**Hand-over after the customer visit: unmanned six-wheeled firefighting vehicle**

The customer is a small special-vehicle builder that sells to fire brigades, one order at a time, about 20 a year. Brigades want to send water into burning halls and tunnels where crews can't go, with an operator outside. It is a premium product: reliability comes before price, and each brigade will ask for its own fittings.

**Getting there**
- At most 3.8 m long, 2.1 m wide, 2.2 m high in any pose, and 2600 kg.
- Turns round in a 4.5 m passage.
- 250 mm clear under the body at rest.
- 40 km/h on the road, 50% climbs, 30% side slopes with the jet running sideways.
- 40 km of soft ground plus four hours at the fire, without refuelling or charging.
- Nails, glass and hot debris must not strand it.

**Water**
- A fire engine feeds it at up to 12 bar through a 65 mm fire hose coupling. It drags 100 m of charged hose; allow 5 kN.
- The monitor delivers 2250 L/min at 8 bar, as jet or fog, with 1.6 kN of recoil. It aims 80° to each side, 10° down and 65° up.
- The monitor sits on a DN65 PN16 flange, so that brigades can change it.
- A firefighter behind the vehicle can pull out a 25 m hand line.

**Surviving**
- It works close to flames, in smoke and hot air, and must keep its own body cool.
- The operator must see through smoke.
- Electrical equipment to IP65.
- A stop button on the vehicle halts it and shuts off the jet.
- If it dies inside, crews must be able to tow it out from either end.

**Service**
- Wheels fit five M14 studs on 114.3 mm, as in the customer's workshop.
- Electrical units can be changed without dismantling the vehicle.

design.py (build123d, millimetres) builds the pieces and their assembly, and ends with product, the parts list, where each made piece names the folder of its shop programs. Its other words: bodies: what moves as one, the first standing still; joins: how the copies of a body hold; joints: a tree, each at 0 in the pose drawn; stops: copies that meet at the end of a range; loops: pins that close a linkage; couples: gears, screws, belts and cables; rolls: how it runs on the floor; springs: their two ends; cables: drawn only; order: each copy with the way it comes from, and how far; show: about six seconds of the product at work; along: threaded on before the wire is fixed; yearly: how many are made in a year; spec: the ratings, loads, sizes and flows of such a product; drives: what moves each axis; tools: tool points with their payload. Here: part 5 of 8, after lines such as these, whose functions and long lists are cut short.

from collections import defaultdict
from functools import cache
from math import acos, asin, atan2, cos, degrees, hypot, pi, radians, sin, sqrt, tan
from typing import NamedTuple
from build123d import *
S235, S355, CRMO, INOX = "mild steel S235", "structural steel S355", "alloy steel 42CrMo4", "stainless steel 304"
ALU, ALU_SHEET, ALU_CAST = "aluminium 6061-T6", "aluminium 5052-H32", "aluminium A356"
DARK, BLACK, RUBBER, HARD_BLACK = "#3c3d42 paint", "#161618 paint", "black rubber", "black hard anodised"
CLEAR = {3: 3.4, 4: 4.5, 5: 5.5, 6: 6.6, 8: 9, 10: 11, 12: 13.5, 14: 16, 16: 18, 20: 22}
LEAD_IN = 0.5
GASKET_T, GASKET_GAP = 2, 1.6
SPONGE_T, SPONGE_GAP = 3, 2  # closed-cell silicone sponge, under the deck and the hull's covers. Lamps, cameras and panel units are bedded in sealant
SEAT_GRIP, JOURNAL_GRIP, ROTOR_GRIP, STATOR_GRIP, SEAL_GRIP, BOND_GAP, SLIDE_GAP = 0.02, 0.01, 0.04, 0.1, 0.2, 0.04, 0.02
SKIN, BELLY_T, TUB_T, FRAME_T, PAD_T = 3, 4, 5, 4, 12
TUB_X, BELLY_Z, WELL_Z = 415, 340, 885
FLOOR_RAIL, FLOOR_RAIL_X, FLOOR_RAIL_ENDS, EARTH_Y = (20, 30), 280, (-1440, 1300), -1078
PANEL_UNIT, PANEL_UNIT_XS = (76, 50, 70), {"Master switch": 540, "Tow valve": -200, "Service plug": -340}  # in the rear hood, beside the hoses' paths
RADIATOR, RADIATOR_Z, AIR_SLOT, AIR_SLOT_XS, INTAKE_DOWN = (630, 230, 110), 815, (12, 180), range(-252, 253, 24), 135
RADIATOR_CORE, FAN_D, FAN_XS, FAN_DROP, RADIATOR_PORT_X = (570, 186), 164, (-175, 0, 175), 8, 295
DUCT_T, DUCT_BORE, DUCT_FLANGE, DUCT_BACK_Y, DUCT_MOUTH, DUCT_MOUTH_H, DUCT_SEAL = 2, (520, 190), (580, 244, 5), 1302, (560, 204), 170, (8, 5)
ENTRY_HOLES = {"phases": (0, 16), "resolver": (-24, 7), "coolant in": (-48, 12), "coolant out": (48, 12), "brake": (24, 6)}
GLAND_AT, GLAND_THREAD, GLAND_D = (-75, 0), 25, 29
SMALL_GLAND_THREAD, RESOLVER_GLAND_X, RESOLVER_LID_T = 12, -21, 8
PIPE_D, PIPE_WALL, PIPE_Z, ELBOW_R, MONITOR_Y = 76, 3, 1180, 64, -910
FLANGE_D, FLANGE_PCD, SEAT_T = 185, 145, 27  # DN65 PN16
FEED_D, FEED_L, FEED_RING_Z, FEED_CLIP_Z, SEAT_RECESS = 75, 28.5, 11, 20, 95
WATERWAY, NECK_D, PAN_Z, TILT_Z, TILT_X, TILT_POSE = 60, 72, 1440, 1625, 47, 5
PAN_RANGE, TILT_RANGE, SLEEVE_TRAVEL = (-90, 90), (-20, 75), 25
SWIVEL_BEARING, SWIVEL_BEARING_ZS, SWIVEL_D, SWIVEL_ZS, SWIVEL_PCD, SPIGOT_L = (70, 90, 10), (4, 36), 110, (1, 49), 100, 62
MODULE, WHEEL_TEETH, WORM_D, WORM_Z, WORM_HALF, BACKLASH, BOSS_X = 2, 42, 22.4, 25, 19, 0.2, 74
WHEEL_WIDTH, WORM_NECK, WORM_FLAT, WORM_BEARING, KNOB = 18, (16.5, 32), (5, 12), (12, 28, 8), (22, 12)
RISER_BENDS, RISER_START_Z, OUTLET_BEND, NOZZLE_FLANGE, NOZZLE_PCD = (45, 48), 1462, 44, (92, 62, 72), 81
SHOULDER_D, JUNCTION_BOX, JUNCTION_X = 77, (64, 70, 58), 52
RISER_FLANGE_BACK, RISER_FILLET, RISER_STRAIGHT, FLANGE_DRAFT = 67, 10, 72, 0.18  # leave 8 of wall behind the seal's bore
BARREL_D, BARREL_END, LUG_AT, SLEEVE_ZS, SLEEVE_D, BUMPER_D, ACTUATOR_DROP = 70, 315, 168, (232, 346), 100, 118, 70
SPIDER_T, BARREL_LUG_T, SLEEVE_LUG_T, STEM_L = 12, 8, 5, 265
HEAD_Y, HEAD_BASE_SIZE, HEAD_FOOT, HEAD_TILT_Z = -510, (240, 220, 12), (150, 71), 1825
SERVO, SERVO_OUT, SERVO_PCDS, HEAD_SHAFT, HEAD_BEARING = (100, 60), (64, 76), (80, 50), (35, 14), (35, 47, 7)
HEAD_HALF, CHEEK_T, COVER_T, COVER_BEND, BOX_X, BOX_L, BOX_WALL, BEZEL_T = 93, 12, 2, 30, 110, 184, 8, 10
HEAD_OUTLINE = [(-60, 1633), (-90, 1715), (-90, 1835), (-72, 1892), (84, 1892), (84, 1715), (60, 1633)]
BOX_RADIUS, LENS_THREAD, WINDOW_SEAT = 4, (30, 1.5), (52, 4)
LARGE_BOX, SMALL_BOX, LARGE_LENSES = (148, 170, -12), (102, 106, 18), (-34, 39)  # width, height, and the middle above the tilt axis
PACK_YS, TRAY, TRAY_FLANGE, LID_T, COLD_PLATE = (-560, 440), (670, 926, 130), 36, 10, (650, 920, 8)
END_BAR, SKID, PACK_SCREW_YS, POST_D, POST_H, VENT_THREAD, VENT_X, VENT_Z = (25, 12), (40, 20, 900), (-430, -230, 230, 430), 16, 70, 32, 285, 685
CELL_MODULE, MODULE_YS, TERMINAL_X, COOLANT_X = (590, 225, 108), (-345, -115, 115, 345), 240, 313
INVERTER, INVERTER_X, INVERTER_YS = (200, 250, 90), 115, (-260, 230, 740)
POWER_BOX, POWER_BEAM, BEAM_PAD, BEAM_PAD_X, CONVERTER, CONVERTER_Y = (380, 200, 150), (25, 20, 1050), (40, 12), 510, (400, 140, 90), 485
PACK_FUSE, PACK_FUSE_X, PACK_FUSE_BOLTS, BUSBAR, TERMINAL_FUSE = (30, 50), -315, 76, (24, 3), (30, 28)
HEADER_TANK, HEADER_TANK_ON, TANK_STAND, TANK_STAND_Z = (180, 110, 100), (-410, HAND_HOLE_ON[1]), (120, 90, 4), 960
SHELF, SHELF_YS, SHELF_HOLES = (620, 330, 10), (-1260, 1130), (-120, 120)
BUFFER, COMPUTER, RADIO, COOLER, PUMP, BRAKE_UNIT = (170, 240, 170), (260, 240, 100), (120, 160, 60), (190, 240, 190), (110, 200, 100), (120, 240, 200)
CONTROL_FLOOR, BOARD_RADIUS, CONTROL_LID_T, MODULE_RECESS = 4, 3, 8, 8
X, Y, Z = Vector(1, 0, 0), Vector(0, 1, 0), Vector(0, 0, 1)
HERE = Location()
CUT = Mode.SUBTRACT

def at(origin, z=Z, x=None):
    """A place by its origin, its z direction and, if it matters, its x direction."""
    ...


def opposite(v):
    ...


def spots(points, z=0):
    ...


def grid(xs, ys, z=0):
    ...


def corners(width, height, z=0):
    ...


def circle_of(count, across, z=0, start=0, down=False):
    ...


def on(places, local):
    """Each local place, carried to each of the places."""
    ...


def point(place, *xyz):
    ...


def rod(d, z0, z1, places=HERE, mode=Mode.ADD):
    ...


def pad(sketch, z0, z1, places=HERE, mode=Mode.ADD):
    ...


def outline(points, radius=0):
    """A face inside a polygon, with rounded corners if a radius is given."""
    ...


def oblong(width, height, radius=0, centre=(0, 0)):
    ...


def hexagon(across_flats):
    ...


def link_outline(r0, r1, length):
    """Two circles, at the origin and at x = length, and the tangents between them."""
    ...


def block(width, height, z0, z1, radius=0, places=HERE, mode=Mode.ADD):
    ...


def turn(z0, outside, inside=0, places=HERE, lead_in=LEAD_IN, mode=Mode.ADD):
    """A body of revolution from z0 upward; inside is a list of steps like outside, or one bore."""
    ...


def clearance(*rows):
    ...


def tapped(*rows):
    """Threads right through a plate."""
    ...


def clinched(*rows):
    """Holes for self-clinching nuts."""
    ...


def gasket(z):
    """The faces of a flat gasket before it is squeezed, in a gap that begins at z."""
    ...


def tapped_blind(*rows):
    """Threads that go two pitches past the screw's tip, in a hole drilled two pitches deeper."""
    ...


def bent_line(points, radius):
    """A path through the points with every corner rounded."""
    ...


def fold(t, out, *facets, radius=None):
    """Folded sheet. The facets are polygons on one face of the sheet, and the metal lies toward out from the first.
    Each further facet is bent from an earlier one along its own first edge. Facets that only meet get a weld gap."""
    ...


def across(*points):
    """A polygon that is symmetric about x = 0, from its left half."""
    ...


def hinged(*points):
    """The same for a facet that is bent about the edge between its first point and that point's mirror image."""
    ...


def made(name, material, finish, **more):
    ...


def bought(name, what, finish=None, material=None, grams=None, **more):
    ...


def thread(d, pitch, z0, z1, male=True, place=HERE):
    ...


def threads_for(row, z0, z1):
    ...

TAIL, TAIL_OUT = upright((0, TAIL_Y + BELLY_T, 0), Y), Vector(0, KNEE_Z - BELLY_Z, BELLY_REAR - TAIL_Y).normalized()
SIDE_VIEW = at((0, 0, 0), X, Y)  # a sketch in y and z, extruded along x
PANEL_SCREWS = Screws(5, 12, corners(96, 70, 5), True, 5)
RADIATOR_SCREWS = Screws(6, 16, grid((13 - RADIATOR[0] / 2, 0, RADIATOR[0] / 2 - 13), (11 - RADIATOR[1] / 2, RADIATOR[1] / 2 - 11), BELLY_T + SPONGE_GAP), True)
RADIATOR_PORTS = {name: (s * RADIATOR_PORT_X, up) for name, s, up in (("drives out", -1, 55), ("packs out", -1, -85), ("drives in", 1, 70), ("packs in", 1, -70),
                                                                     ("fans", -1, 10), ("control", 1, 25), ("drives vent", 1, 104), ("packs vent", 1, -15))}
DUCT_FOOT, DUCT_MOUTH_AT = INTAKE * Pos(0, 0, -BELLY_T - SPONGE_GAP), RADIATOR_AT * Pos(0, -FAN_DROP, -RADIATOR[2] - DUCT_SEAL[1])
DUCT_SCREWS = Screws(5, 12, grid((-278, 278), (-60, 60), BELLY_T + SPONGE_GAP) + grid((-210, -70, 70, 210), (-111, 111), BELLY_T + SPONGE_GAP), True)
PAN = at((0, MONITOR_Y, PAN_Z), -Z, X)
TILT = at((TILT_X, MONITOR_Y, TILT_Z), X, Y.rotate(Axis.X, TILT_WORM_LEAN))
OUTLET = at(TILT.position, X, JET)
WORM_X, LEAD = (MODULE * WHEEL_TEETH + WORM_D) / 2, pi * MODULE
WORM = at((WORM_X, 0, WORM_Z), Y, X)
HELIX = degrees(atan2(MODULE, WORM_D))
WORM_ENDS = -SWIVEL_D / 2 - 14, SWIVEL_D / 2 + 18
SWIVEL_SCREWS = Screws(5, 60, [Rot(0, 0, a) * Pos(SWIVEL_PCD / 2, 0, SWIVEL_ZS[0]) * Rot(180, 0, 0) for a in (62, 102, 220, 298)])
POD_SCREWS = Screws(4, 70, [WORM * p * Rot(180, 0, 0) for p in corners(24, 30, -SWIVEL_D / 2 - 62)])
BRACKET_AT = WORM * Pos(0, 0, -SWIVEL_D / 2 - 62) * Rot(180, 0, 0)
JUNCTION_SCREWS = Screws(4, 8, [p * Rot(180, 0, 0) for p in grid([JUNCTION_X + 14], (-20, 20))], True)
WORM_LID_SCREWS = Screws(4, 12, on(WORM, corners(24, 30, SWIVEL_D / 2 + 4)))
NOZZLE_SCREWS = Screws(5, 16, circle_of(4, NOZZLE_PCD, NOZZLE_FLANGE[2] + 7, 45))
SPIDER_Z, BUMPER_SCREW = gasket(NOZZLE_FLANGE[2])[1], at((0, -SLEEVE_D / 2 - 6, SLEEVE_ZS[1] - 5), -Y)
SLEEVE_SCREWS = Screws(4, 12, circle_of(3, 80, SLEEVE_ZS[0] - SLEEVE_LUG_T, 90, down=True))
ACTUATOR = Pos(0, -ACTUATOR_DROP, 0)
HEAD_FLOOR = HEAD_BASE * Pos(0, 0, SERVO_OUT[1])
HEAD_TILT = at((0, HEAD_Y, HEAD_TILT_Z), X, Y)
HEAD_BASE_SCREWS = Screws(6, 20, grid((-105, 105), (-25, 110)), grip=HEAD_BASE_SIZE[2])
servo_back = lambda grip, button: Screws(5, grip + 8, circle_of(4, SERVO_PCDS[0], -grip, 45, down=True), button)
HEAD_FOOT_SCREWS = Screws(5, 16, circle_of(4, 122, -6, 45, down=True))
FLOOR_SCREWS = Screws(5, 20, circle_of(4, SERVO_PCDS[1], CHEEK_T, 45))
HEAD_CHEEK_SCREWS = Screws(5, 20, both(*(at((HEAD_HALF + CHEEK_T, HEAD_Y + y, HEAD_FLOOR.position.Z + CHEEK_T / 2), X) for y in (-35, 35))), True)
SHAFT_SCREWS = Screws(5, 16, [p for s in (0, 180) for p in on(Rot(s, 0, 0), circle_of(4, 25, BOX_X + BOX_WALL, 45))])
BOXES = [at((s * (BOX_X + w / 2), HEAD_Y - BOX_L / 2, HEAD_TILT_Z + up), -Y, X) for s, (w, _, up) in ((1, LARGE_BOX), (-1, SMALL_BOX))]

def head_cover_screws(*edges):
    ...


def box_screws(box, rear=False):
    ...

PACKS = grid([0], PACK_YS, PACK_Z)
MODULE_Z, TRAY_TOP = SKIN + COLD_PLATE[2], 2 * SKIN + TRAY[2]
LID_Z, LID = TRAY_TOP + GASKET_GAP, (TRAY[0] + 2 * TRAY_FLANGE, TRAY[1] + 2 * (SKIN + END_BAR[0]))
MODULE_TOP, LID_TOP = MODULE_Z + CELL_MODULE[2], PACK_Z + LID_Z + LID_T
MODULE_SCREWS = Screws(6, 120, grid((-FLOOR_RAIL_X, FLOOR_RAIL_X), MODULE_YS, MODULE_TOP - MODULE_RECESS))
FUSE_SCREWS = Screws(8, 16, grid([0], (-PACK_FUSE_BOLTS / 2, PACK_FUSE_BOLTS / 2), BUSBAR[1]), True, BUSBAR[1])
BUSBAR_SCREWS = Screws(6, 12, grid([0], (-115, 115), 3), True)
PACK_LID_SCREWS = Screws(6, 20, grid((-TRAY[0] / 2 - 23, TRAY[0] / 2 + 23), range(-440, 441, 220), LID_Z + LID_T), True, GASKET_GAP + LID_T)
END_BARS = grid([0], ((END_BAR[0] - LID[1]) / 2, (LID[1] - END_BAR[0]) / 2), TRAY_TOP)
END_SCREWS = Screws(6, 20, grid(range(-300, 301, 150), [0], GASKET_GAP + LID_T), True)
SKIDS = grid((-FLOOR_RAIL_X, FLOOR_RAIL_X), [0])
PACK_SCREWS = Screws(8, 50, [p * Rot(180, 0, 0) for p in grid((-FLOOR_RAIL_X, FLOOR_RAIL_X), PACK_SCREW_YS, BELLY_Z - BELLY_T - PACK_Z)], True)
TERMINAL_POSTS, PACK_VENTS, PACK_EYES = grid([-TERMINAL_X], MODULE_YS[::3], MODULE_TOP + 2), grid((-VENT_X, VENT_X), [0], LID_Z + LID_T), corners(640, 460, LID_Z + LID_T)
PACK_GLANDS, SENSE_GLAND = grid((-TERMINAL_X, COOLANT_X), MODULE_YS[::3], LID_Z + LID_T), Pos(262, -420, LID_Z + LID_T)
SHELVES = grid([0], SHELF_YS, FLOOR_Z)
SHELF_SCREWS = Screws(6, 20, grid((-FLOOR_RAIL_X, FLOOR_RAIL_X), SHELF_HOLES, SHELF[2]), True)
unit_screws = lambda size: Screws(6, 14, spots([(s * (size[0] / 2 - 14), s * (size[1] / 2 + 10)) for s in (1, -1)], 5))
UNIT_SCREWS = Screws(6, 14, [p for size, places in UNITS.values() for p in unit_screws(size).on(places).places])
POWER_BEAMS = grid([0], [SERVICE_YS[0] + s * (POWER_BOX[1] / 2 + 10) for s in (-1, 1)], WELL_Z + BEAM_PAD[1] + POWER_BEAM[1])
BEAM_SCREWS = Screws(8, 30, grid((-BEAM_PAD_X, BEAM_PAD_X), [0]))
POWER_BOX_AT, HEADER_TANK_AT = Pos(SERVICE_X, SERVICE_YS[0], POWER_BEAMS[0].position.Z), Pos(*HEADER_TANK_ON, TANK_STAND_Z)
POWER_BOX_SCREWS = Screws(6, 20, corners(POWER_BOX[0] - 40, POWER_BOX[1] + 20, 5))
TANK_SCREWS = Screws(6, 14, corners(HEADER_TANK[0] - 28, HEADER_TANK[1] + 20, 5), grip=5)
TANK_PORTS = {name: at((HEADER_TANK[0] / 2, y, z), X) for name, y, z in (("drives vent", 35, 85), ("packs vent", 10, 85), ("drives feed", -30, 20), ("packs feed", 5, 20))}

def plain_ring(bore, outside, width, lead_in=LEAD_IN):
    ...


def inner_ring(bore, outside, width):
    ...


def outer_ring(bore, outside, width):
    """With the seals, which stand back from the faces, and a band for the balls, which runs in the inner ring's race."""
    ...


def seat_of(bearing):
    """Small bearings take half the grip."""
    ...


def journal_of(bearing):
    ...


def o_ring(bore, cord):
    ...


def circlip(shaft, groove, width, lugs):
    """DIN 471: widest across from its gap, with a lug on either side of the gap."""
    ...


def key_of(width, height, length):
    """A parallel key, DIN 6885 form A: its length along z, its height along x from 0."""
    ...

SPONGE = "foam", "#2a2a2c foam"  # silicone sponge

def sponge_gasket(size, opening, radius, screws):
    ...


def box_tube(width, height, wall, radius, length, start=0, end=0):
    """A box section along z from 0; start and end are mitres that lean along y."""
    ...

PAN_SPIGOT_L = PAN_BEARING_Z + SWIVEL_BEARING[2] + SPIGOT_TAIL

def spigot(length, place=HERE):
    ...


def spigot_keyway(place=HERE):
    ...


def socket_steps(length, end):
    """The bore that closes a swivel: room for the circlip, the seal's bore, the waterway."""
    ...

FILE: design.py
@made("Foot gasket", "rubber EPDM", RUBBER)
def make_foot_gasket():
    with BuildPart() as part:
        turn(gasket(0)[0], [(FLANGE_D, gasket(0)[1])], SEAT_RECESS, lead_in=0)
        rod(CLEAR[16], *gasket(0), circle_of(4, FLANGE_PCD, 0, 45), CUT)
    return part.part


def swivel_outline():
    r = SWIVEL_D / 2
    with BuildSketch() as sketch:
        Circle(r)
        Rectangle(BOSS_X, 2 * r, align=(Align.MIN, Align.CENTER))
        fillet(sketch.vertices().group_by(Axis.X)[-1], 2)
    return sketch.sketch


@made("Swivel housing", ALU, DARK)
def make_swivel_housing():
    with BuildPart() as part:
        pad(swivel_outline(), *SWIVEL_ZS)
        turn(SWIVEL_ZS[0], [(84, SWIVEL_BEARING_ZS[0]), (seat_of(SWIVEL_BEARING), SWIVEL_ZS[1])], lead_in=0, mode=CUT)
        rod(seat_of(WORM_BEARING), -SWIVEL_D / 2, SWIVEL_D / 2, WORM, CUT)
        clearance(SWIVEL_SCREWS)
        tapped_blind(POD_SCREWS, WORM_LID_SCREWS)
    return part.part


@bought("Swivel bearing inner", "stainless ball bearing 61814-2RS", "steel", "stainless steel 420", 55)
def make_swivel_bearing_inner():
    return inner_ring(*SWIVEL_BEARING)


@bought("Swivel bearing outer", "stainless ball bearing 61814-2RS", "steel", "stainless steel 420", 90)
def make_swivel_bearing_outer():
    return outer_ring(*SWIVEL_BEARING)


@bought("Swivel circlip", "DIN 471 circlip 70x2.5", "stainless steel", "stainless spring steel 301", flexible=True)
def make_swivel_circlip():
    return circlip(SWIVEL_BEARING[0], SWIVEL_BEARING[0] - 3, 6.6, 8.1)


@bought("Swivel O-ring", "O-ring 66x2.5, EPDM", RUBBER, "rubber EPDM")
def make_swivel_o_ring():
    return o_ring(SWIVEL_BEARING[0] - 4, 2.5)


@bought("Swivel key", "DIN 6885-3 low key A 6x4x14", "steel", "steel C45")
def make_swivel_key():
    return key_of(6, 4, 14)


def involute_teeth(module, teeth, thinner):
    """A tooth stands on +x."""
    pitch, edges = module * teeth / 2, []
    base, involute = pitch * cos(radians(20)), lambda a: tan(a) - a
    half = lambda r: (pi * module / 2 - thinner) / (2 * pitch) + involute(radians(20)) - involute(acos(base / r))
    root = pitch - 1.25 * module, pi / teeth - (module * (pi / 4 - 1.25 * tan(radians(20))) + thinner / 2) / pitch  # as wide as the hob's tip leaves it
    flank = [root, *((r, half(r)) for r in (pitch - 1.1 * module, pitch, pitch + module))]
    for k in range(teeth):
        side = lambda s, j=0: [(r * cos(a), r * sin(a)) for r, off in flank for a in [2 * pi * (k + j) / teeth + s * off]]
        up, down = side(-1), side(1)[::-1]
        edges += [Edge.make_line(*up[:2]), Edge.make_three_point_arc(*up[1:]), Edge.make_line(up[3], down[0]),
                  Edge.make_three_point_arc(*down[:3]), Edge.make_line(*down[2:]), Edge.make_line(down[3], side(-1, 1)[0])]
    return Face(Wire(edges))


def worm_wheel_blank(across=MODULE * (WHEEL_TEETH + 2)):
    low, high = SWIVEL_BEARING_ZS[0] + SWIVEL_BEARING[2], SWIVEL_BEARING_ZS[1]
    with BuildPart() as part:
        turn(low, [(SHOULDER_D, WORM_Z - WHEEL_WIDTH / 2), (across, WORM_Z + WHEEL_WIDTH / 2), (SHOULDER_D, high)], SWIVEL_BEARING[0] + 0.12, lead_in=0)
        chamfer(part.edges().filter_by(GeomType.CIRCLE).sort_by(SortBy.RADIUS)[:2], LEAD_IN)
    return part.part

def wheel_keyway():
    return oblong(8, 6, 0, (1.8 - SWIVEL_BEARING[0] / 2, 0))


@made("Worm wheel", "phosphor bronze", "bronze")
def make_worm_wheel():
    twist = degrees(WHEEL_WIDTH * tan(radians(HELIX)) / (MODULE * WHEEL_TEETH / 2))
    with BuildPart() as part:
        teeth = Solid.extrude_linear_with_rotation(involute_teeth(MODULE, WHEEL_TEETH, BACKLASH), (0, 0, 0), (0, 0, WHEEL_WIDTH), twist)
        add(teeth.moved(Pos(0, 0, WORM_Z - WHEEL_WIDTH / 2) * Rot(0, 0, -twist / 2)))
        rod(74, *SWIVEL_ZS, mode=CUT)
        add(worm_wheel_blank(SHOULDER_D + 1))
        pad(wheel_keyway(), *SWIVEL_ZS, mode=CUT)
    return part.part


def worm_blank(stock=0):
    journal, width, (neck, to), end = journal_of(WORM_BEARING) + 2 * stock, WORM_BEARING[2], WORM_NECK, SWIVEL_D / 2
    with BuildPart() as part:
        turn(WORM_ENDS[0], [(journal, width - end), (15, -to), (neck, -WORM_HALF), (WORM_D + 2 * MODULE, WORM_HALF), (neck, to), (15, end - width), (journal, WORM_ENDS[1])], lead_in=0)
    return part.part


@made("Worm", "stainless steel 420", "stainless steel")
def make_worm():
    """DIN 3976, one start, right hand, hardened; a gap faces -x at its middle."""
    root, tip = WORM_D / 2 - 1.25 * MODULE, WORM_D / 2 + MODULE
    gap = lambda r: LEAD / 4 + (r - WORM_D / 2) * tan(radians(20))
    section = outline([(r, 0, s * gap(r)) for r, s in ((root, -1), (tip + 0.3, -1), (tip + 0.3, 1), (root, 1))])
    groove = Solid.sweep(section, Wire([Edge.make_helix(LEAD, LEAD, WORM_D / 2)]), is_frenet=True)
    with BuildPart() as part:
        add(worm_blank())
        for k in range(-5, 4):
            add(groove.moved(Pos(0, 0, (k + 0.5) * LEAD)), mode=CUT)
        block(4, 14, -WORM_FLAT[1], WORM_FLAT[1], places=[Pos(WORM_FLAT[0] + 2, 0, z) for z in WORM_ENDS], mode=CUT)
    return part.part


@bought("Worm bearing inner", "angular contact ball bearing 7001-2RS", "steel", "bearing steel 100Cr6", 7)
def make_worm_bearing_inner():
    return inner_ring(*WORM_BEARING)


@bought("Worm bearing outer", "angular contact ball bearing 7001-2RS", "steel", "bearing steel 100Cr6", 14)
def make_worm_bearing_outer():
    return outer_ring(*WORM_BEARING)


AIM_MOTOR = "sealed planetary gear motor 24 V 60 W, 3 N m, 170 rpm, with a multi-turn absolute encoder (SSI) on its output"


@bought("Aim motor", AIM_MOTOR, DARK, ALU, 520)
def make_aim_motor():
    face = -SWIVEL_D / 2
    with BuildPart() as part:
        pad(Rot(0, 0, 30) * hexagon(54), face - 62, face - 12, WORM)
        turn(face - 12, [(48, face)], 0, WORM)
        turn(face - 70, [(18, face - 62)], 0, WORM)
        rod(18.1, face - 22, face, WORM, CUT)
        clearance(POD_SCREWS)
    return part.part


@bought("Aim motor output", AIM_MOTOR, "steel", "steel C45", 30)
def make_aim_motor_output():
    face = -SWIVEL_D / 2
    with BuildPart() as part:
        turn(face - 21.5, [(18, face - 2.5)], [(0, face - 15), (WORM_BEARING[0] + 0.05, face - 2.5)])
        block(2, 8, face - 15, face - 2.5, places=Pos(WORM_FLAT[0] + 1.03, 0, 0))
    return part.part


@made("Box bracket", ALU_SHEET, DARK)
def make_box_bracket():
    """Under the tilt motor's screws"""
    with BuildPart() as part:
        pad(oblong(JUNCTION_X + 50, 52, 6, (JUNCTION_X / 2 + 5, 0)), 0, COVER_T)
        rod(20, 0, COVER_T, mode=CUT)
        clearance(POD_SCREWS.within(BRACKET_AT).on(Pos(0, 0, COVER_T)), JUNCTION_SCREWS)
    return part.part


@bought("Junction box", "die-cast junction box 64 x 70 x 58 with terminals, IP67", DARK, ALU_CAST, 260, threads=threads_for(JUNCTION_SCREWS, -COVER_T, -COVER_T - 8))
def make_junction_box():
    middle = Pos(JUNCTION_X, 0, 0)
    with BuildPart() as part:
        block(*JUNCTION_BOX[:2], COVER_T, COVER_T + JUNCTION_BOX[2], 6, middle)
        rod(7, 0, 1.5, on(middle * at((0, -JUNCTION_BOX[1] / 2, COVER_T + JUNCTION_BOX[2] / 2), -Y, X), corners(44, 42)))
        rod(4, -COVER_T - 8, 0, JUNCTION_SCREWS.places, CUT)
    return part.part


@made("Worm lid", ALU_SHEET, DARK)
def make_worm_lid():
    with BuildPart() as part:
        block(36, 42, SWIVEL_D / 2, SWIVEL_D / 2 + 4, 5, WORM)
        rod(WORM_BEARING[1] - 8, 0, SWIVEL_D, WORM, CUT)
        clearance(WORM_LID_SCREWS)
    return part.part


@made("Hand knob", INOX, "stainless steel")
def make_hand_knob():
    """Takes a spanner, to turn the worm when the power is off."""
    with BuildPart() as part:
        pad(hexagon(KNOB[0]), -KNOB[1], 0)
        rod(WORM_BEARING[0] + 0.1, -KNOB[1], 0, mode=CUT)
        rod(4, 0, KNOB[0], at((0, 0, -KNOB[1] / 2), Y), CUT)
    return part.part


@bought("Set screw M4", "ISO4026 M4x6", "blackened steel")
def make_set_screw_m4():
    with BuildPart() as part:
        turn(-6, [(3, 4, -5.5), (4, 0)], lead_in=0)
        pad(hexagon(2), -2, 0, mode=CUT)
    return part.part


def riser_path():
    """From the pan swivel out to the left, and back into the tilt swivel; in the frame of the pan swivel's axis."""
    r0, r1 = RISER_BENDS
    low, high = Vector(r0, 0, RISER_START_Z), Vector(TILT_X + RISER_STRAIGHT, 0, TILT_Z - r1)
    lean = atan2(high.X - low.X, high.Z - low.Z) + asin((r0 + r1) / (high - low).length)
    across_it, heading = Vector(-cos(lean), 0, sin(lean)), Vector(sin(lean), 0, cos(lean))
    a, b = low + across_it * r0, high - across_it * r1
    return [Edge.make_tangent_arc((0, 0, RISER_START_Z), Z, a), Edge.make_line(a, b), Edge.make_tangent_arc(b, heading, high + Z * r1)]


RISER_PAN, RISER_TILT = (Pos(0, -MONITOR_Y, 0) * p for p in (PAN, TILT))


def riser_tube(d, below, beyond):
    """The gooseneck, with straights that reach so far into the two swivels."""
    bends = riser_path()
    return Solid.sweep(Face(Wire.make_circle(d / 2, Plane.XY.offset(PAN_Z - below))), Wire([Edge.make_line((0, 0, PAN_Z - below), bends[0] @ 0), *bends, Edge.make_line(bends[2] @ 1, (TILT_X + beyond, 0, TILT_Z))]))


def flange_back(d, z0, z1, place):
    """A cast flange whose back, at z1, rises toward the tube for draft."""
    sign = 1 if z1 > z0 else -1
    turn(0, [(d, abs(z1 - z0)), (d, NECK_D - 6, abs(z1 - z0) + FLANGE_DRAFT * (d - NECK_D + 6) / 2)], 0, place * Pos(0, 0, z0) * Rot(90 - 90 * sign, 0, 0), 0)


def riser_flange(z0):
    """The tilt swivel's flange, with a fillet that runs out inside the neck."""
    flange_back(SWIVEL_D, z0, RISER_FLANGE_BACK, RISER_TILT)
    neck = NECK_D / 2 - 1
    root = RISER_FLANGE_BACK + FLANGE_DRAFT * (SWIVEL_D / 2 - neck - RISER_FILLET) - 0.5
    foot, top, inside = (neck + RISER_FILLET, 0, root), (neck, 0, root + RISER_FILLET), (neck, 0, root)
    middle = (neck + RISER_FILLET * (1 - sqrt(0.5)), 0, root + RISER_FILLET * (1 - sqrt(0.5)))
    section = Face(Wire([Edge.make_three_point_arc(foot, middle, top), Edge.make_line(top, inside), Edge.make_line(inside, foot)]))
    add(Solid.revolve(section, 360, Axis.Z).moved(RISER_TILT))


@made("Riser", ALU_CAST, DARK)
def make_riser():
    with BuildPart() as part:
        add(riser_tube(NECK_D, 0, SWIVEL_ZS[1] + 7))
        spigot(PAN_SPIGOT_L, RISER_PAN)
        riser_flange(SWIVEL_ZS[1])
        rod(SWIVEL_BEARING[1] - 0.1, SWIVEL_ZS[1] - 3, SWIVEL_ZS[1], RISER_TILT)
        add(riser_tube(WATERWAY, PAN_SPIGOT_L, SWIVEL_ZS[1] - 3), mode=CUT)
        turn(SWIVEL_ZS[1] - 3, socket_steps(SPIGOT_L, 0)[:2], 0, RISER_TILT, 0, CUT)
        spigot_keyway(RISER_PAN)
        tapped_blind(SWIVEL_SCREWS.on(RISER_TILT))
    return part.part


OUTLET_FLANGE = at((0, 0, -TILT_X), X, Z)


def outlet_tube(d, back, on_to):
    path = bent_line([(0, 0, back), (0, 0, -TILT_X), (on_to, 0, -TILT_X)], OUTLET_BEND)
    return Solid.sweep(Face(Wire.make_circle(d / 2, Plane.XY.offset(back))), path)


@made("Outlet elbow", ALU_CAST, DARK)
def make_outlet_elbow():
    d, back, face = NOZZLE_FLANGE
    with BuildPart() as part:
        add(outlet_tube(NECK_D - 2, 0, face - 2))
        spigot(SPIGOT_L)
        flange_back(d, face, back, OUTLET_FLANGE)
        add(outlet_tube(WATERWAY, SPIGOT_L, face), mode=CUT)
        spigot_keyway(OUTLET.inverse() * TILT)
        tapped(NOZZLE_SCREWS.on(OUTLET_FLANGE))
    return part.part


@made("Nozzle gasket", "rubber EPDM", RUBBER)
def make_nozzle_gasket():
    return plain_ring(WATERWAY + 4, WATERWAY + 12, GASKET_T, 0)


@made("Nozzle barrel", ALU, HARD_BLACK)
def make_nozzle_barrel():
    start = NOZZLE_FLANGE[2]
    with BuildPart() as part:
        turn(start, [(NOZZLE_FLANGE[0], start + 7), (BARREL_D + 2, LUG_AT), (BARREL_D, BARREL_END - 16), (BARREL_D - 4, BARREL_END - 12.7), (BARREL_D, BARREL_END)],
             [(WATERWAY + 13, start + GASKET_GAP), (WATERWAY + 6, SPIDER_Z + SPIDER_T), (WATERWAY, BARREL_END)])
        clearance(NOZZLE_SCREWS)
    return part.part


@made("Spider", INOX, "stainless steel")
def make_spider():
    """Holds the baffle's stem in the stream, against a shoulder of the barrel"""
    with BuildPart() as part:
        rod(20, 0, SPIDER_T)
        block(WATERWAY + 5.2, 6, 0, SPIDER_T, places=[HERE, Rot(0, 0, 90)])
        rod(10.5, 0, SPIDER_T, mode=CUT)
    return part.part


@bought("Baffle stem", f"ROD M10x{STEM_L}", "stainless steel")
def make_baffle_stem():
    with BuildPart() as part:
        rod(10, -STEM_L, 0)
    return part.part


@made("Baffle", ALU, "black anodised", threads=[thread(10, 1.5, BARREL_END - 6, BARREL_END + 16, False)])
def make_baffle():
    with BuildPart() as part:
        turn(BARREL_END - 6, [(18, 56, BARREL_END + 5), (56, BARREL_END + 16)], 10)
    return part.part


@made("Nozzle sleeve", ALU, HARD_BLACK)
def make_nozzle_sleeve():
    """Forward, it gathers the ring of water into a jet; drawn back, it lets it fan out into a fog of 100 degrees."""
    z0, z1 = SLEEVE_ZS
    with BuildPart() as part:
        turn(z0, [(90, z0 + 26), (90, SLEEVE_D, z0 + 36), (SLEEVE_D, z1 - 26), (SLEEVE_D + 6, z1 - 12), (SLEEVE_D, z1)], [(BARREL_D + 0.15, z1 - 8), (BARREL_D + 0.15, 90, z1)])
        tapped_blind(SLEEVE_SCREWS)
    return part.part


@made("Nozzle bumper", "brass C360", "brass")
def make_nozzle_bumper():
    with BuildPart() as part:
        turn(SLEEVE_ZS[1] - 12, [(BUMPER_D, SLEEVE_ZS[1] + 3)], SLEEVE_D - 0.08, lead_in=1.5)
        rod(4, -8, 8, BUMPER_SCREW, CUT)
    return part.part


def actuator_lug(bore, outside, hole, t):
    with BuildPart() as part:
        pad(link_outline(outside / 2, 15, ACTUATOR_DROP), 0, t, Rot(0, 0, -90))
        rod(bore, 0, t, mode=CUT)
        rod(hole, 0, t, ACTUATOR, CUT)
    return part.part


@made("Barrel lug", ALU_SHEET, HARD_BLACK)
def make_barrel_lug():
    return actuator_lug(BARREL_D + 0.4, 84, 6, BARREL_LUG_T)


@made("Sleeve lug", ALU_SHEET, DARK)
def make_sleeve_lug():
    with BuildPart() as part:
        add(actuator_lug(BARREL_D + 0.6, 92, 16.5, SLEEVE_LUG_T))
        clearance(SLEEVE_SCREWS.on(Pos(0, 0, SLEEVE_LUG_T - SLEEVE_ZS[0])))
    return part.part


ACTUATOR_UNIT = "linear actuator 24 V 15 W, 25 stroke, 400 N, self-locking, with end switches"


@bought("Nozzle actuator", ACTUATOR_UNIT, "#1c1d24 paint", ALU, 260, threads=[thread(16, 1, SLEEVE_ZS[0], SLEEVE_ZS[0] - 12)])
def make_nozzle_actuator():
    z = SLEEVE_ZS[0]
    with BuildPart() as part:
        turn(z - 12, [(16, z), (32, z + 46), (28, z + 92), (28, 20, z + 98)], [(10.1, z + 50), (0, z + 98)])
        turn(-24, [(24, 24)], 0, at((0, -6, z + 15), X), 2)
        rod(10.1, z - 12, z + 50, mode=CUT)
    return part.part


@bought("Nozzle actuator rod", ACTUATOR_UNIT, "stainless steel", INOX, 45, threads=[thread(6, 1, LUG_AT + BARREL_LUG_T, LUG_AT)])
def make_nozzle_actuator_rod():
    with BuildPart() as part:
        turn(LUG_AT, [(6, LUG_AT + BARREL_LUG_T), (10, SLEEVE_ZS[0] + 50 - SLEEVE_TRAVEL)])
    return part.part


# ---------------------------------------------------------------- camera head


@made("Head base", ALU_SHEET, DARK)
def make_head_base():
    heads = servo_back(6, False).places + HEAD_FOOT_SCREWS.places
    with BuildPart() as part:
        pad(oblong(*HEAD_BASE_SIZE[:2], 12, (0, 24)), -HEAD_BASE_SIZE[2], 0)
        rod(36, -20, 0, mode=CUT)
        rod(10, 0, 10, heads, CUT)
        clearance(HEAD_BASE_SCREWS, servo_back(6, False), HEAD_FOOT_SCREWS)
    return part.part


def head_foot_outline():
    with BuildSketch() as sketch:
        Circle(HEAD_FOOT[0] / 2)
        with Locations([p for p in circle_of(16, HEAD_FOOT[0] + 8, 0, 11.25) if p.position.Y < 50]):
            Circle(11, mode=CUT)
        with Locations((0, 85)):
            RectangleRounded(84, 80, 8)
        fillet([v for v in sketch.vertices() if abs(abs(v.X) - 42) < 0.01 and v.Y < 70], 11)
    return sketch.sketch


@made("Head foot", ALU, "#55575c paint")
def make_head_foot():
    """Fluted, with a room for the plugs behind."""
    with BuildPart() as part:
        pad(head_foot_outline(), 0, HEAD_FOOT[1])
        rod(SERVO[0] + 6, 0, HEAD_FOOT[1], mode=CUT)
        block(66, 50, 0, HEAD_FOOT[1] - 8, 10, Pos(0, 90, 0), CUT)
        tapped_blind(HEAD_FOOT_SCREWS)
    return part.part


SERVO_UNIT = "hollow-shaft servo actuator 24 V 40 W, strain wave 100:1, crossed roller bearing, absolute encoder, 20 N m"


@bought("Head servo", SERVO_UNIT, "black anodised", ALU, 1150, threads=threads_for(servo_back(0, False), 0, -12))
def make_head_servo():
    with BuildPart() as part:
        turn(0, [(SERVO[0], SERVO[1])], [(HEAD_SHAFT[0] + 3, 30), (SERVO_OUT[0] + 0.2, SERVO[1])])
        rod(5, -12, 0, servo_back(0, False).places, CUT)
    return part.part


@bought("Head servo output", SERVO_UNIT, "steel", "steel C45", 620, threads=[*threads_for(FLOOR_SCREWS.on(Pos(0, 0, SERVO_OUT[1] - CHEEK_T)), 0, -12), thread(8, 1.25, 18, 32, False, at((0, 0, 68), Y))])
def make_head_servo_output():
    with BuildPart() as part:
        turn(30.5, [(SERVO_OUT[0], SERVO_OUT[1])], HEAD_SHAFT[0] + 0.02)
        rod(5, -12, 0, FLOOR_SCREWS.on(Pos(0, 0, SERVO_OUT[1] - CHEEK_T)).places, CUT)
        rod(8, 0, 40, at((0, 0, 68), Y), CUT)
    return part.part


@made("Head floor", ALU_SHEET, DARK)
def make_head_floor():
    with BuildPart() as part:
        block(2 * HEAD_HALF, 112, 0, CHEEK_T, 2)
        rod(HEAD_SHAFT[0], 0, CHEEK_T, mode=CUT)
        clearance(FLOOR_SCREWS)
        tapped_blind(HEAD_CHEEK_SCREWS.within(HEAD_FLOOR))
    return part.part


@made("Head cheek", ALU_SHEET, DARK)
def make_head_cheek():
    """In the frame of the tilt axis."""
    face = outline([(y, z - HEAD_TILT_Z) for y, z in HEAD_OUTLINE])
    local = HEAD_TILT * Pos(0, 0, HEAD_HALF)
    with BuildPart() as part:
        pad(face.fillet_2d(COVER_BEND, face.vertices().sort_by(Axis.Y)[2:]), 0, CHEEK_T)
        rod(HEAD_BEARING[1] + BOND_GAP, 0, CHEEK_T, mode=CUT)
        clearance(HEAD_CHEEK_SCREWS.within(local), servo_back(0, True)._replace(length=CHEEK_T))
        tapped_blind(head_cover_screws(0, 1, 3, 4, 5).within(local))
    return part.part


def head_cover(first, last, *screwed):
    points = [Vector(HEAD_HALF + CHEEK_T, HEAD_Y + y, z) for y, z in HEAD_OUTLINE[first:last + 1]]
    with BuildPart() as part:
        fold(COVER_T, Y * (1 if first else -1), across(*points[:2]), *(hinged(a, b) for a, b in zip(points[1:], points[2:])), radius=COVER_BEND)
        clearance(head_cover_screws(*screwed))
    return part.part


@made("Head front cover", ALU_SHEET, DARK)
def make_head_front_cover():
    with BuildPart() as part:
        add(head_cover(0, 4, 0, 1, 3))
        block(300, 20, 1850, 1950, places=Pos(0, HEAD_Y + HEAD_OUTLINE[4][0], 0), mode=CUT)
    return part.part


@made("Head rear cover", ALU_SHEET, DARK)
def make_head_rear_cover():
    return head_cover(4, 6, 4, 5)


@made("Head shaft", ALU, "aluminium")
def make_head_shaft():
    with BuildPart() as part:
        turn(-BOX_X, [(HEAD_SHAFT[0] - BOND_GAP, BOX_X)], HEAD_SHAFT[1])
        pad(oblong(12, 60, 5.99), 0, HEAD_SHAFT[0], at((0, 0, 35), -Y, X), CUT)
        tapped_blind(SHAFT_SCREWS)
    return part.part


@bought("Head bearing inner", "ball bearing 61807-2RS", "steel", "bearing steel 100Cr6", 11)
def make_head_bearing_inner():
    return inner_ring(*HEAD_BEARING)


@bought("Head bearing outer", "ball bearing 61807-2RS", "steel", "bearing steel 100Cr6", 19)
def make_head_bearing_outer():
    return outer_ring(*HEAD_BEARING)


def camera_box(box, place):
    """It is bedded on the shaft's end in sealant, which also fills the hole round its cables"""
    local = place.inverse() * HEAD_TILT
    with BuildPart() as part:
        add(box_tube(*box[:2], BOX_WALL, BOX_RADIUS, BOX_L - 2 * GASKET_GAP).moved(Pos(0, 0, GASKET_GAP - BOX_L)))
        rod(HEAD_SHAFT[1], -BOX_X - BOX_WALL, BOX_X + BOX_WALL, local, CUT)
        clearance(SHAFT_SCREWS.on(local))
        tapped_blind(box_screws(box), box_screws(box, rear=True))
    return part.part


def bezel(box, lenses):
    with BuildPart() as part:
        block(*box[:2], 0, BEZEL_T, BOX_RADIUS)
        turn(0, [(LENS_THREAD[0], BEZEL_T - WINDOW_SEAT[1]), (WINDOW_SEAT[0], BEZEL_T)], 0, grid([0], lenses), 0, CUT)
        clearance(box_screws(box))
    return part.part


def box_gasket(box):
    with BuildPart() as part:
        block(*box[:2], *gasket(-GASKET_GAP), BOX_RADIUS)
        block(box[0] - 2 * BOX_WALL, box[1] - 2 * BOX_WALL, *gasket(-GASKET_GAP), mode=CUT)
        clearance(box_screws(box))
    return part.part


def box_back(box):
    with BuildPart() as part:
        block(box[0] + 6, box[1] + 6, 0, BEZEL_T, 4)
        clearance(box_screws(box, rear=True).within(Pos(0, 0, -BOX_L) * Rot(0, 180, 0)))
    return part.part


@made("Large camera box", ALU, "#55575c paint")
def make_large_camera_box():
    return camera_box(LARGE_BOX, BOXES[0])


@made("Small camera box", ALU, "#55575c paint")
def make_small_camera_box():
    return camera_box(SMALL_BOX, BOXES[1])


@made("Large box gasket", "rubber EPDM", RUBBER)
def make_large_box_gasket():
    return box_gasket(LARGE_BOX)


@made("Small box gasket", "rubber EPDM", RUBBER)
def make_small_box_gasket():
    return box_gasket(SMALL_BOX)


@made("Large bezel", ALU, DARK)
def make_large_bezel():
    return bezel(LARGE_BOX, LARGE_LENSES)


@made("Small bezel", ALU, DARK)
def make_small_bezel():
    return bezel(SMALL_BOX, [0])


@made("Large box back", ALU_SHEET, "#55575c paint")
def make_large_box_back():
    return box_back(LARGE_BOX)


@made("Small box back", ALU_SHEET, "#55575c paint")
def make_small_box_back():
    return box_back(SMALL_BOX)


def camera_core():
    with BuildPart() as part:
        turn(-24, [(42, 0), (LENS_THREAD[0], 5)], [(0, 3), (24, 5)])
        block(46, 46, -62, -24, 4)
    return part.part


@bought("Long wave camera", "long-wave infrared camera 640 x 512, 3 W, lens thread M30x1.5", "black anodised", ALU, 220, threads=[thread(*LENS_THREAD, 0, 5)])
def make_long_wave_camera():
    return camera_core()


@bought("Short wave camera", "short-wave infrared camera 640 x 512, 4 W, lens thread M30x1.5", "black anodised", ALU, 240, threads=[thread(*LENS_THREAD, 0, 5)])
def make_short_wave_camera():
    return camera_core()


@bought("Daylight camera", "daylight zoom camera, 3 W, lens thread M30x1.5", "black anodised", ALU, 200, threads=[thread(*LENS_THREAD, 0, 5)])
def make_daylight_camera():
    return camera_core()


@bought("Germanium window", "coated germanium window 51.6 x 2", "#232a3c plastic", "glass")
def make_germanium_window():
    return plain_ring(0, 51.6, 2, 0)


@bought("Sapphire window", "sapphire window 51.6 x 2", "clear", "glass")
def make_sapphire_window():
    return plain_ring(0, 51.6, 2, 0)


# ---------------------------------------------------------------- battery, electronics and cooling


@made("Battery tray", ALU_SHEET, "aluminium")
def make_battery_tray():
    """The cold plate is bedded on its floor in sealant, which closes the screws' holes."""
    x, y, top = TRAY[0] / 2, TRAY[1] / 2, TRAY_TOP
    wall = [(x, -y, SKIN), (x, y, SKIN), (x, y, top), (x, -y, top)]
    flange = [wall[2], wall[3], (x + TRAY_FLANGE, -y, top), (x + TRAY_FLANGE, y, top)]
    with BuildPart() as part:
        fold(SKIN, -Z, across(*wall[:2]), wall, [opposite(p) for p in wall], flange, [opposite(p) for p in flange])
        clearance(MODULE_SCREWS)
        clinched(PACK_LID_SCREWS)
    return part.part


@made("Tray end", ALU_SHEET, "aluminium")
def make_tray_end():
    x = TRAY[0] / 2 + 2
    with BuildPart() as part:
        pad(outline(across((x - 4, 1), (x, 5), (x, TRAY_TOP - 16), (LID[0] / 2, TRAY_TOP - 6), (LID[0] / 2, TRAY_TOP))), 0, SKIN)
    return part.part


@made("End bar", ALU, "aluminium")
def make_end_bar():
    """Takes the lid's screws along an end of the tray."""
    with BuildPart() as part:
        block(LID[0], END_BAR[0], -END_BAR[1], 0)
        tapped(END_SCREWS)
    return part.part


@made("Pack skid", ALU, "aluminium")
def make_pack_skid():
    """The modules are screwed down into it, so that a pack is closed on the bench; it is screwed to a floor rail from under the belly."""
    with BuildPart() as part:
        block(SKID[0], SKID[2], -SKID[1], 0)
        tapped_blind(MODULE_SCREWS.within(SKIDS[0]))
        rod(PACK_SCREWS.d, -SKID[1], 0, grid([0], PACK_SCREW_YS), CUT)
    return part.part


@bought("Terminal post", "insulated terminal pillar M6, with a touch-safe pin for a plug, 600 V 400 A", "#e07018 plastic", "copper", 110, threads=[thread(6, 1, 0, -10)])
def make_terminal_post():
    with BuildPart() as part:
        turn(-10, [(6, 0), (POST_D, POST_H - 8)])
        pad(hexagon(13), POST_H - 8, POST_H)
    return part.part


@bought("Pack vent", "relief vent M32x1.5, opens at 50 mbar, with a breather membrane and a hose spout", "black plastic", "PA6-GF30", 60, threads=[thread(VENT_THREAD, 1.5, 0, -9)])
def make_pack_vent():
    with BuildPart() as part:
        pad(hexagon(41), 0, 10)
        turn(-9, [(VENT_THREAD, 0), (38, 20), (VENT_THREAD, 40)])
        turn(-9, [(25, 12)], mode=CUT)
        turn(14, [(25, 40)], mode=CUT)
    return part.part


@bought("Vent outlet", "through-wall hose outlet M32x1.5 with a rain cap", "stainless steel", INOX, 160, threads=[thread(VENT_THREAD, 1.5, 0, -14)])
def make_vent_outlet():
    with BuildPart() as part:
        turn(-28, [(30, -14), (VENT_THREAD, 0), (46, 24)], [(25, 21), (0, 24)])
        block(22, 30, 4, 20, places=Pos(0, -15, 0), mode=CUT)
    return part.part


@bought("Pack eye", "DIN 580 eye bolt M8", "zinc steel", "steel C45", 60, threads=[thread(8, 1.25, 0, -13)])
def make_pack_eye():
    with BuildPart() as part:
        turn(-13, [(8, 0), (20, 3), (20, 12, 7)])
        with Locations(at((0, 0, 18), X)):
            Torus(14, 4)
    return part.part


@made("Pack gasket", "rubber EPDM", RUBBER)
def make_pack_gasket():
    with BuildPart() as part:
        block(*LID, *gasket(TRAY_TOP), 8)
        block(TRAY[0] + 2 * SKIN, TRAY[1], *gasket(TRAY_TOP), 8, mode=CUT)
        clearance(PACK_LID_SCREWS, END_SCREWS.on(END_BARS))
    return part.part


@bought("Cold plate", "roll-bonded cold plate 650 x 920, with two upright pipes", "aluminium", "aluminium 3003-H14", 8000)
def make_cold_plate():
    with BuildPart() as part:
        block(*COLD_PLATE[:2], SKIN, MODULE_Z, 10)
        turn(MODULE_Z, [(POST_D, MODULE_TOP + POST_H)], 13, grid([COOLANT_X], MODULE_YS[::3]))
        clearance(MODULE_SCREWS)
    return part.part


@bought("Battery module", "lithium-ion module 44 V 6.9 kWh, with protection board and thermistors", "#3a5a8c plastic", ALU, 31000,
        threads=[thread(6, 1, 2, -12, False, p) for p in grid((-TERMINAL_X, TERMINAL_X), [0], MODULE_TOP)])
def make_battery_module():
    terminals = grid((-TERMINAL_X, TERMINAL_X), [0], MODULE_TOP)
    with BuildPart() as part:
        block(*CELL_MODULE[:2], MODULE_Z, MODULE_TOP, 6)
        block(2, CELL_MODULE[1], -2, 0, places=grid(range(-200, 201, 40), [0], MODULE_TOP), mode=CUT)
        block(26, 26, 0, 2, 3, terminals)
        rod(6, -12, 2, terminals, CUT)
        turn(MODULE_Z, [(CLEAR[6], MODULE_TOP - MODULE_RECESS), (14, MODULE_TOP)], 0, grid((-FLOOR_RAIL_X, FLOOR_RAIL_X), [0]), 0, CUT)
    return part.part


@made("Busbar", "copper", "copper")
def make_busbar():
    with BuildPart() as part:
        block(BUSBAR[0], 256, 0, BUSBAR[1], 6)
        clearance(BUSBAR_SCREWS)
    return part.part


@made("Fuse link", "copper", "copper")
def make_fuse_link():
    """From a middle module's terminal to the pack's fuse; the second one is turned over. It wears a shrink sleeve between its ends."""
    half, terminal, bolt = BUSBAR[0] / 2, Vector(-TERMINAL_X, MODULE_YS[2]), Vector(PACK_FUSE_X, PACK_FUSE_BOLTS / 2)
    with BuildPart() as part:
        pad(outline([(terminal.X + half, terminal.Y + half), (bolt.X - half, terminal.Y + half), (bolt.X - half, bolt.Y - half), (bolt.X + half, bolt.Y - half),
                     (bolt.X + half, terminal.Y - half), (terminal.X + half, terminal.Y - half)], 6), 0, BUSBAR[1])
        rod(CLEAR[BUSBAR_SCREWS.d], 0, BUSBAR[1], Pos(terminal), CUT)
        rod(CLEAR[FUSE_SCREWS.d], 0, BUSBAR[1], Pos(bolt), CUT)
    return part.part


@bought("Pack fuse", "traction fuse 500 V DC 450 A, breaks 20 kA, with offset tags for M8", "#e8e4d8 plastic", "copper", 150)
def make_pack_fuse():
    """Lies between the second and the third module, so that it clears a short anywhere beyond the pack's posts."""
    d, length = PACK_FUSE
    with BuildPart() as part:
        turn(-length / 2, [(d, length / 2)], 0, at((0, 0, -d / 2 - 1), Y))
        block(BUSBAR[0] - 2, PACK_FUSE_BOLTS + BUSBAR[0], -BUSBAR[1], 0, 4)
        clearance(FUSE_SCREWS)
    return part.part


def carrying_plate(width, length, z0, t, place):
    block(width, length, z0, z0 + t, 8)
    tapped(UNIT_SCREWS.within(place))


def pack_lid(place):
    with BuildPart() as part:
        carrying_plate(*LID, LID_Z, LID_T, place)
        clearance(PACK_LID_SCREWS, END_SCREWS.on(END_BARS))
        rod(VENT_THREAD, -LID_T, 0, PACK_VENTS, CUT)
        rod(8, -LID_T, 0, PACK_EYES, CUT)
        rod(GLAND_THREAD, -LID_T, 0, PACK_GLANDS, CUT)
        rod(SMALL_GLAND_THREAD, -LID_T, 0, SENSE_GLAND, CUT)
    return part.part


@made("Front pack lid", ALU_SHEET, "aluminium")
def make_front_pack_lid():
    return pack_lid(PACKS[0])


@made("Rear pack lid", ALU_SHEET, "aluminium")
def make_rear_pack_lid():
    return pack_lid(PACKS[1])


def shelf(place):
    with BuildPart() as part:
        carrying_plate(*SHELF[:2], 0, SHELF[2], place)
        clearance(SHELF_SCREWS)
    return part.part


@made("Front shelf", ALU_SHEET, "aluminium")
def make_front_shelf():
    return shelf(SHELVES[0])


@made("Rear shelf", ALU_SHEET, "aluminium")
def make_rear_shelf():
    return shelf(SHELVES[1])

def sealed_unit(size, sockets, ribs=0):
    """A bought box on a foot plate, with keyed sockets 12 high on its top: (x, y, diameter)."""
    with BuildPart() as part:
        block(size[0], size[1] + 40, 0, 5, 6)
        block(*size[:2], 5, size[2], 12)
        if ribs:
            block(4, size[1] + 12, 5, size[2] - 10, places=grid([(k - (ribs - 1) / 2) * 16 for k in range(ribs)], [0]))
        for x, y, d in sockets:
            rod(d, size[2], size[2] + 12, Pos(x, y, 0))
        clearance(unit_screws(size))
    return part.part


SOCKETS = {"Inverter": [*((60, x, d + 6) for x, d in list(ENTRY_HOLES.values())[:4]), (-70, 0, 24), *((x, y, d) for y in (-100, 100) for x, d in ((-40, 12), (0, 18), (30, 18)))],
           "Converter": [(0, -30, 24), (-120, 0, 18), (150, 0, 18), (-175, -40, 12)],
           "Buffer battery": [(x, y, 18) for y in (-20, 60, -90) for x in (-60, -20, 20, 60)],
           "Computer": [*((x, y, 12) for x in range(-100, 101, 40) for y in (-90, -30, 30, 90)), (0, 0, 12)],
           "Cooler": [*((x, -80, 18) for x in (-60, -20, 20)), (70, 60, 18), (-60, 70, 18), (60, -80, 31), (-65, -20, 25), (70, 20, 18), (-10, 35, 18), (0, -30, 12), (-30, 0, 12), (-20, 95, 12)],
           "Coolant pump": [*((x, -70, 18) for x in (-30, 0, 30)), (-20, 60, 18), (30, 60, 12), (-20, 20, 18), (-10, 88, 18), (0, -10, 18), (30, -35, 18), (30, 20, 18), (-30, -35, 12)],
           "Brake unit": [*((x, y, 12) for x in (35, -35) for y in (-95, -65, -35)), (0, 10, 18), (-35, 50, 12), (35, 50, 12), (0, 90, 12)],
           "Radio": [(-30, -50, 12), (30, -50, 12), (0, 50, 12)]}


@bought("Inverter", "water-cooled traction inverter 350 V 120 A, with CAN and resolver input", "aluminium", ALU_CAST, 6500)
def make_inverter():
    return sealed_unit(INVERTER, SOCKETS["Inverter"])


POWER_SOCKETS = {name: (-165 + 48 * (k // 3), 60 * (k % 3 - 1)) for k, name in enumerate((
    "right front", "right middle", "right rear", "computer", "front pack in", "service plug", "contactors", "front pack out", "rear pack",
    "tow valve", "front sense", "converter", "left front", "left middle", "left rear", "earth", "spare", "rear sense"))}


@bought("Power box", "high-voltage box 350 V 400 A, IP67: two contactors, precharge, fuses, battery manager, insulation monitor", "#e07018 plastic", ALU_CAST, 16000)
def make_power_box():
    """All its sockets are underneath, so its lid comes off freely, just under a service cover."""
    width, length, height = POWER_BOX
    with BuildPart() as part:
        block(width, length + 40, 0, 5, 6)
        block(width - 6, length - 6, 5, height - 10, 10)
        block(width, length, height - 10, height, 12)
        rod(10, height, height + 3, grid((14 - width / 2, 0, width / 2 - 14), (14 - length / 2, length / 2 - 14)))
        rod(24, -12, 0, spots(POWER_SOCKETS.values()))
        clearance(POWER_BOX_SCREWS)
    return part.part


@made("Power beam", ALU, "aluminium")
def make_power_beam():
    """Spans the tub, and is unscrewed before the front pack is lifted."""
    with BuildPart() as part:
        block(POWER_BEAM[2], POWER_BEAM[0], -POWER_BEAM[1], 0)
        clearance(BEAM_SCREWS)
        tapped(POWER_BOX_SCREWS.on(POWER_BOX_AT).within(POWER_BEAMS[0]))
    return part.part


@made("Beam pad", S355, BLACK)
def make_beam_pad():
    with BuildPart() as part:
        block(BEAM_PAD[0], BEAM_PAD[0], 0, BEAM_PAD[1], 4)
        rod(BEAM_SCREWS.d, 0, BEAM_PAD[1], mode=CUT)
    return part.part


@bought("Converter", "charger 6.6 kW and converter 350 V to 24 V 2 kW", "aluminium", ALU_CAST, 9500)
def make_converter():
    return sealed_unit(CONVERTER, SOCKETS["Converter"], 19)


BATTERY_POSTS = {name: Pos(*SOCKETS["Buffer battery"][k][:2], BUFFER[2] + 12) for name, k in (("converter", 7), ("master switch", 8), ("jump leads", 11))}


@bought("Buffer battery", "sealed lead battery 24 V 26 Ah, with three fuse posts M8 and a fuse block, IP67", "black plastic", "PP", 18000,
        threads=[thread(8, 1.25, 0, -12, False, p) for p in BATTERY_POSTS.values()])
def make_buffer_battery():
    with BuildPart() as part:
        add(sealed_unit(BUFFER, SOCKETS["Buffer battery"]))
        rod(8, -12, 0, list(BATTERY_POSTS.values()), CUT)
    return part.part


@bought("Terminal fuse", "battery terminal fuse 58 V 100 A, breaks 5 kA, stud M8, with a sealed boot", "red plastic", "copper", 60, threads=[thread(8, 1.25, 0, -10)])
def make_terminal_fuse():
    with BuildPart() as part:
        turn(-10, [(8, 0), (TERMINAL_FUSE[0], TERMINAL_FUSE[1] - 8), (18, TERMINAL_FUSE[1])])
    return part.part


@bought("Computer", "rugged vehicle computer 24 V 120 W, IP67 with sealed plugs, with CAN, Ethernet switch, inertial sensor and lamp outputs", "black anodised", ALU, 7000)
def make_computer():
    return sealed_unit(COMPUTER, SOCKETS["Computer"], 11)


@bought("Cooler", "twin plate heat exchanger with a thermostatic water valve, two three-way bypass valves 24 V 10 W and their controller, on CAN", "stainless steel", INOX, 9000)
def make_cooler():
    return sealed_unit(COOLER, SOCKETS["Cooler"])


@bought("Coolant pump", "twin coolant pump 24 V 200 W, with manifold", "black plastic", "PA6-GF30", 3800)
def make_coolant_pump():
    return sealed_unit(PUMP, SOCKETS["Coolant pump"])


@bought("Header tank", "twin header tank, 1 L and 0.7 L, with pressure caps and level marks", "#d8d8d0 plastic", "PA6-GF30", 900)
def make_header_tank():
    """The highest point of both loops. Each half feeds its pump's inlet from below, and takes the air from its radiator core above the level."""
    width, length, height = HEADER_TANK
    with BuildPart() as part:
        block(width, length + 40, 0, 5, 6)
        block(width, length, 5, height, 8)
        turn(height, [(36, height + 12), (54, height + 30)], 0, grid((-width / 4, width / 4), [0]))
        rod(14, -2, 12, list(TANK_PORTS.values()))
        clearance(TANK_SCREWS)
    return part.part


@made("Tank stand", S235, BLACK)
def make_tank_stand():
    """Stands on the right rear wheel well's roof."""
    (outward, inward, t), half, low = TANK_STAND, HEADER_TANK[1] / 2 + 38, WELL_Z - TANK_STAND_Z
    legs = [[(-outward, y, -t), (inward, y, -t), (inward, y, -40), (-TUB_X - TUB_T - HEADER_TANK_ON[0], y, low), (-outward, y, low)] for y in (-half, half)]
    with BuildPart() as part:
        fold(t, Z, [*legs[0][:2], *legs[1][1::-1]], *legs)
        clinched(TANK_SCREWS)
    return part.part


@bought("Radiator", "twin-core radiator with air and coolant sensors and three controlled fans 24 V 300 W, IP68, 10 kW at 40 K", "black anodised", ALU, 9500,
        threads=threads_for(RADIATOR_SCREWS, -BELLY_T - SPONGE_GAP, -BELLY_T - SPONGE_GAP - 15))
def make_radiator():
    """Its fans draw through the slots in the tail's slope and a sealed duct, and blow out through the slots in the tail's face. Its ports lie outside the duct."""
    width, height, depth = RADIATOR
    with BuildPart() as part:
        block(width, height, -depth, 0, 6)
        block(*RADIATOR_CORE, -8, 0, 4, mode=CUT)
        turn(-depth, [(FAN_D, 30 - depth)], 56, grid(FAN_XS, [-FAN_DROP]), 0, CUT)
        rod(18, -depth - 12, -depth, spots(RADIATOR_PORTS.values()))
        rod(RADIATOR_SCREWS.d, -BELLY_T - SPONGE_GAP - 15, 0, RADIATOR_SCREWS.places, CUT)
    return part.part


@made("Radiator gasket", *SPONGE)
def make_radiator_gasket():
    return sponge_gasket(RADIATOR[:2], RADIATOR_CORE, 4, RADIATOR_SCREWS)


def duct_points(x):
    """Round the inside of the duct: from the flange along the floor, up the back, along the roof, down the mouth and along the throat."""
    low, high = (point(DUCT_FOOT, -x, s * DUCT_BORE[1] / 2, -DUCT_FLANGE[2]) for s in (-1, 1))
    reach = lambda p, y: p + TAIL_OUT * ((y - p.Y) / TAIL_OUT.Y)
    eave = point(DUCT_MOUTH_AT, -x, DUCT_MOUTH_H / 2, -DUCT_T)
    return low, reach(low, DUCT_BACK_Y), Vector(x, DUCT_BACK_Y, eave.Z), eave, reach(high, eave.Y), high


@made("Duct back", S235, BLACK)
def make_duct_back():
    """Floor, back and roof; the floor drains to the slots."""
    low, knee, top, eave, *_ = duct_points(DUCT_BORE[0] / 2 + DUCT_T)
    with BuildPart() as part:
        fold(DUCT_T, -Y, across(knee, top), hinged(knee, low), hinged(top, eave))
    return part.part


@made("Duct mouth", S235, BLACK)
def make_duct_mouth():
    *_, knee, high = duct_points(DUCT_MOUTH[0] / 2)
    with BuildPart() as part:
        fold(DUCT_T, Y, across(knee, point(DUCT_MOUTH_AT, -DUCT_MOUTH[0] / 2, DUCT_MOUTH[1] / 2, -DUCT_T)), hinged(knee, high))
        block(DUCT_BORE[0], DUCT_MOUTH_H, -DUCT_T, 0, 6, DUCT_MOUTH_AT, CUT)
    return part.part


@made("Duct side", S235, BLACK)
def make_duct_side():
    corner = [(p.Y, p.Z) for p in duct_points(0)]
    with BuildPart() as part:
        face = outline(corner)
        pad(face.fillet_2d(1.5 * DUCT_T, face.vertices().sort_by(Axis.X)[:2]), 0, DUCT_T, SIDE_VIEW)
        rod(3 * DUCT_T, 0, DUCT_T, SIDE_VIEW * Pos(*corner[4]), CUT)  # clears the mouth's bend, and is closed by the weld
    return part.part


@made("Duct flange", S235, BLACK)
def make_duct_flange():
    with BuildPart() as part:
        block(*DUCT_FLANGE[:2], -DUCT_FLANGE[2], 0, 10)
        block(*DUCT_BORE, -DUCT_FLANGE[2], 0, 3, mode=CUT)
        tapped(DUCT_SCREWS)
    return part.part


@made("Duct gasket", *SPONGE)
def make_duct_gasket():
    return sponge_gasket(DUCT_FLANGE[:2], DUCT_BORE, 3, DUCT_SCREWS)


@made("Duct seal", *SPONGE)
def make_duct_seal():
    """Between the duct's mouth and the radiator, thick enough for a weldment's scatter."""
    thick, gap = DUCT_SEAL
    with BuildPart() as part:
        block(*DUCT_MOUTH, (gap - thick) / 2, (gap + thick) / 2, 6)
        block(DUCT_BORE[0], DUCT_MOUTH_H, -thick, thick, 6, mode=CUT)
    return part.part


@bought("Brake unit", "two-circuit hydraulic brake actuator 24 V 200 W, with CAN: its spring applies 75 bar unless it is held off electrically", "#2a2a2e paint", ALU_CAST, 11000)
def make_brake_unit():
    return sealed_unit(BRAKE_UNIT, SOCKETS["Brake unit"])


def panel_unit(handle):
    """A body behind a flange, with the handle that a hand works: its width, height and rise."""
    with BuildPart() as part:
        block(*PANEL_UNIT[:2], -PANEL_UNIT[2], 0, 4)
        block(112, 86, 0, 5, 6)
        rod(48, 5, 14)
        block(*handle[:2], 14, handle[2], 4)
        clearance(PANEL_SCREWS)
    return part.part


@bought("Master switch", "lockable battery master switch 24 V 150 A, IP67", "red plastic", "PA6-GF30", 380)
def make_master_switch():
    return panel_unit((14, 64, 36))


@bought("Service plug", "manual service disconnect 350 V 400 A, with interlock, IP67", "#e07018 plastic", "PA6-GF30", 650)
def make_service_plug():
    return panel_unit((72, 44, 48))
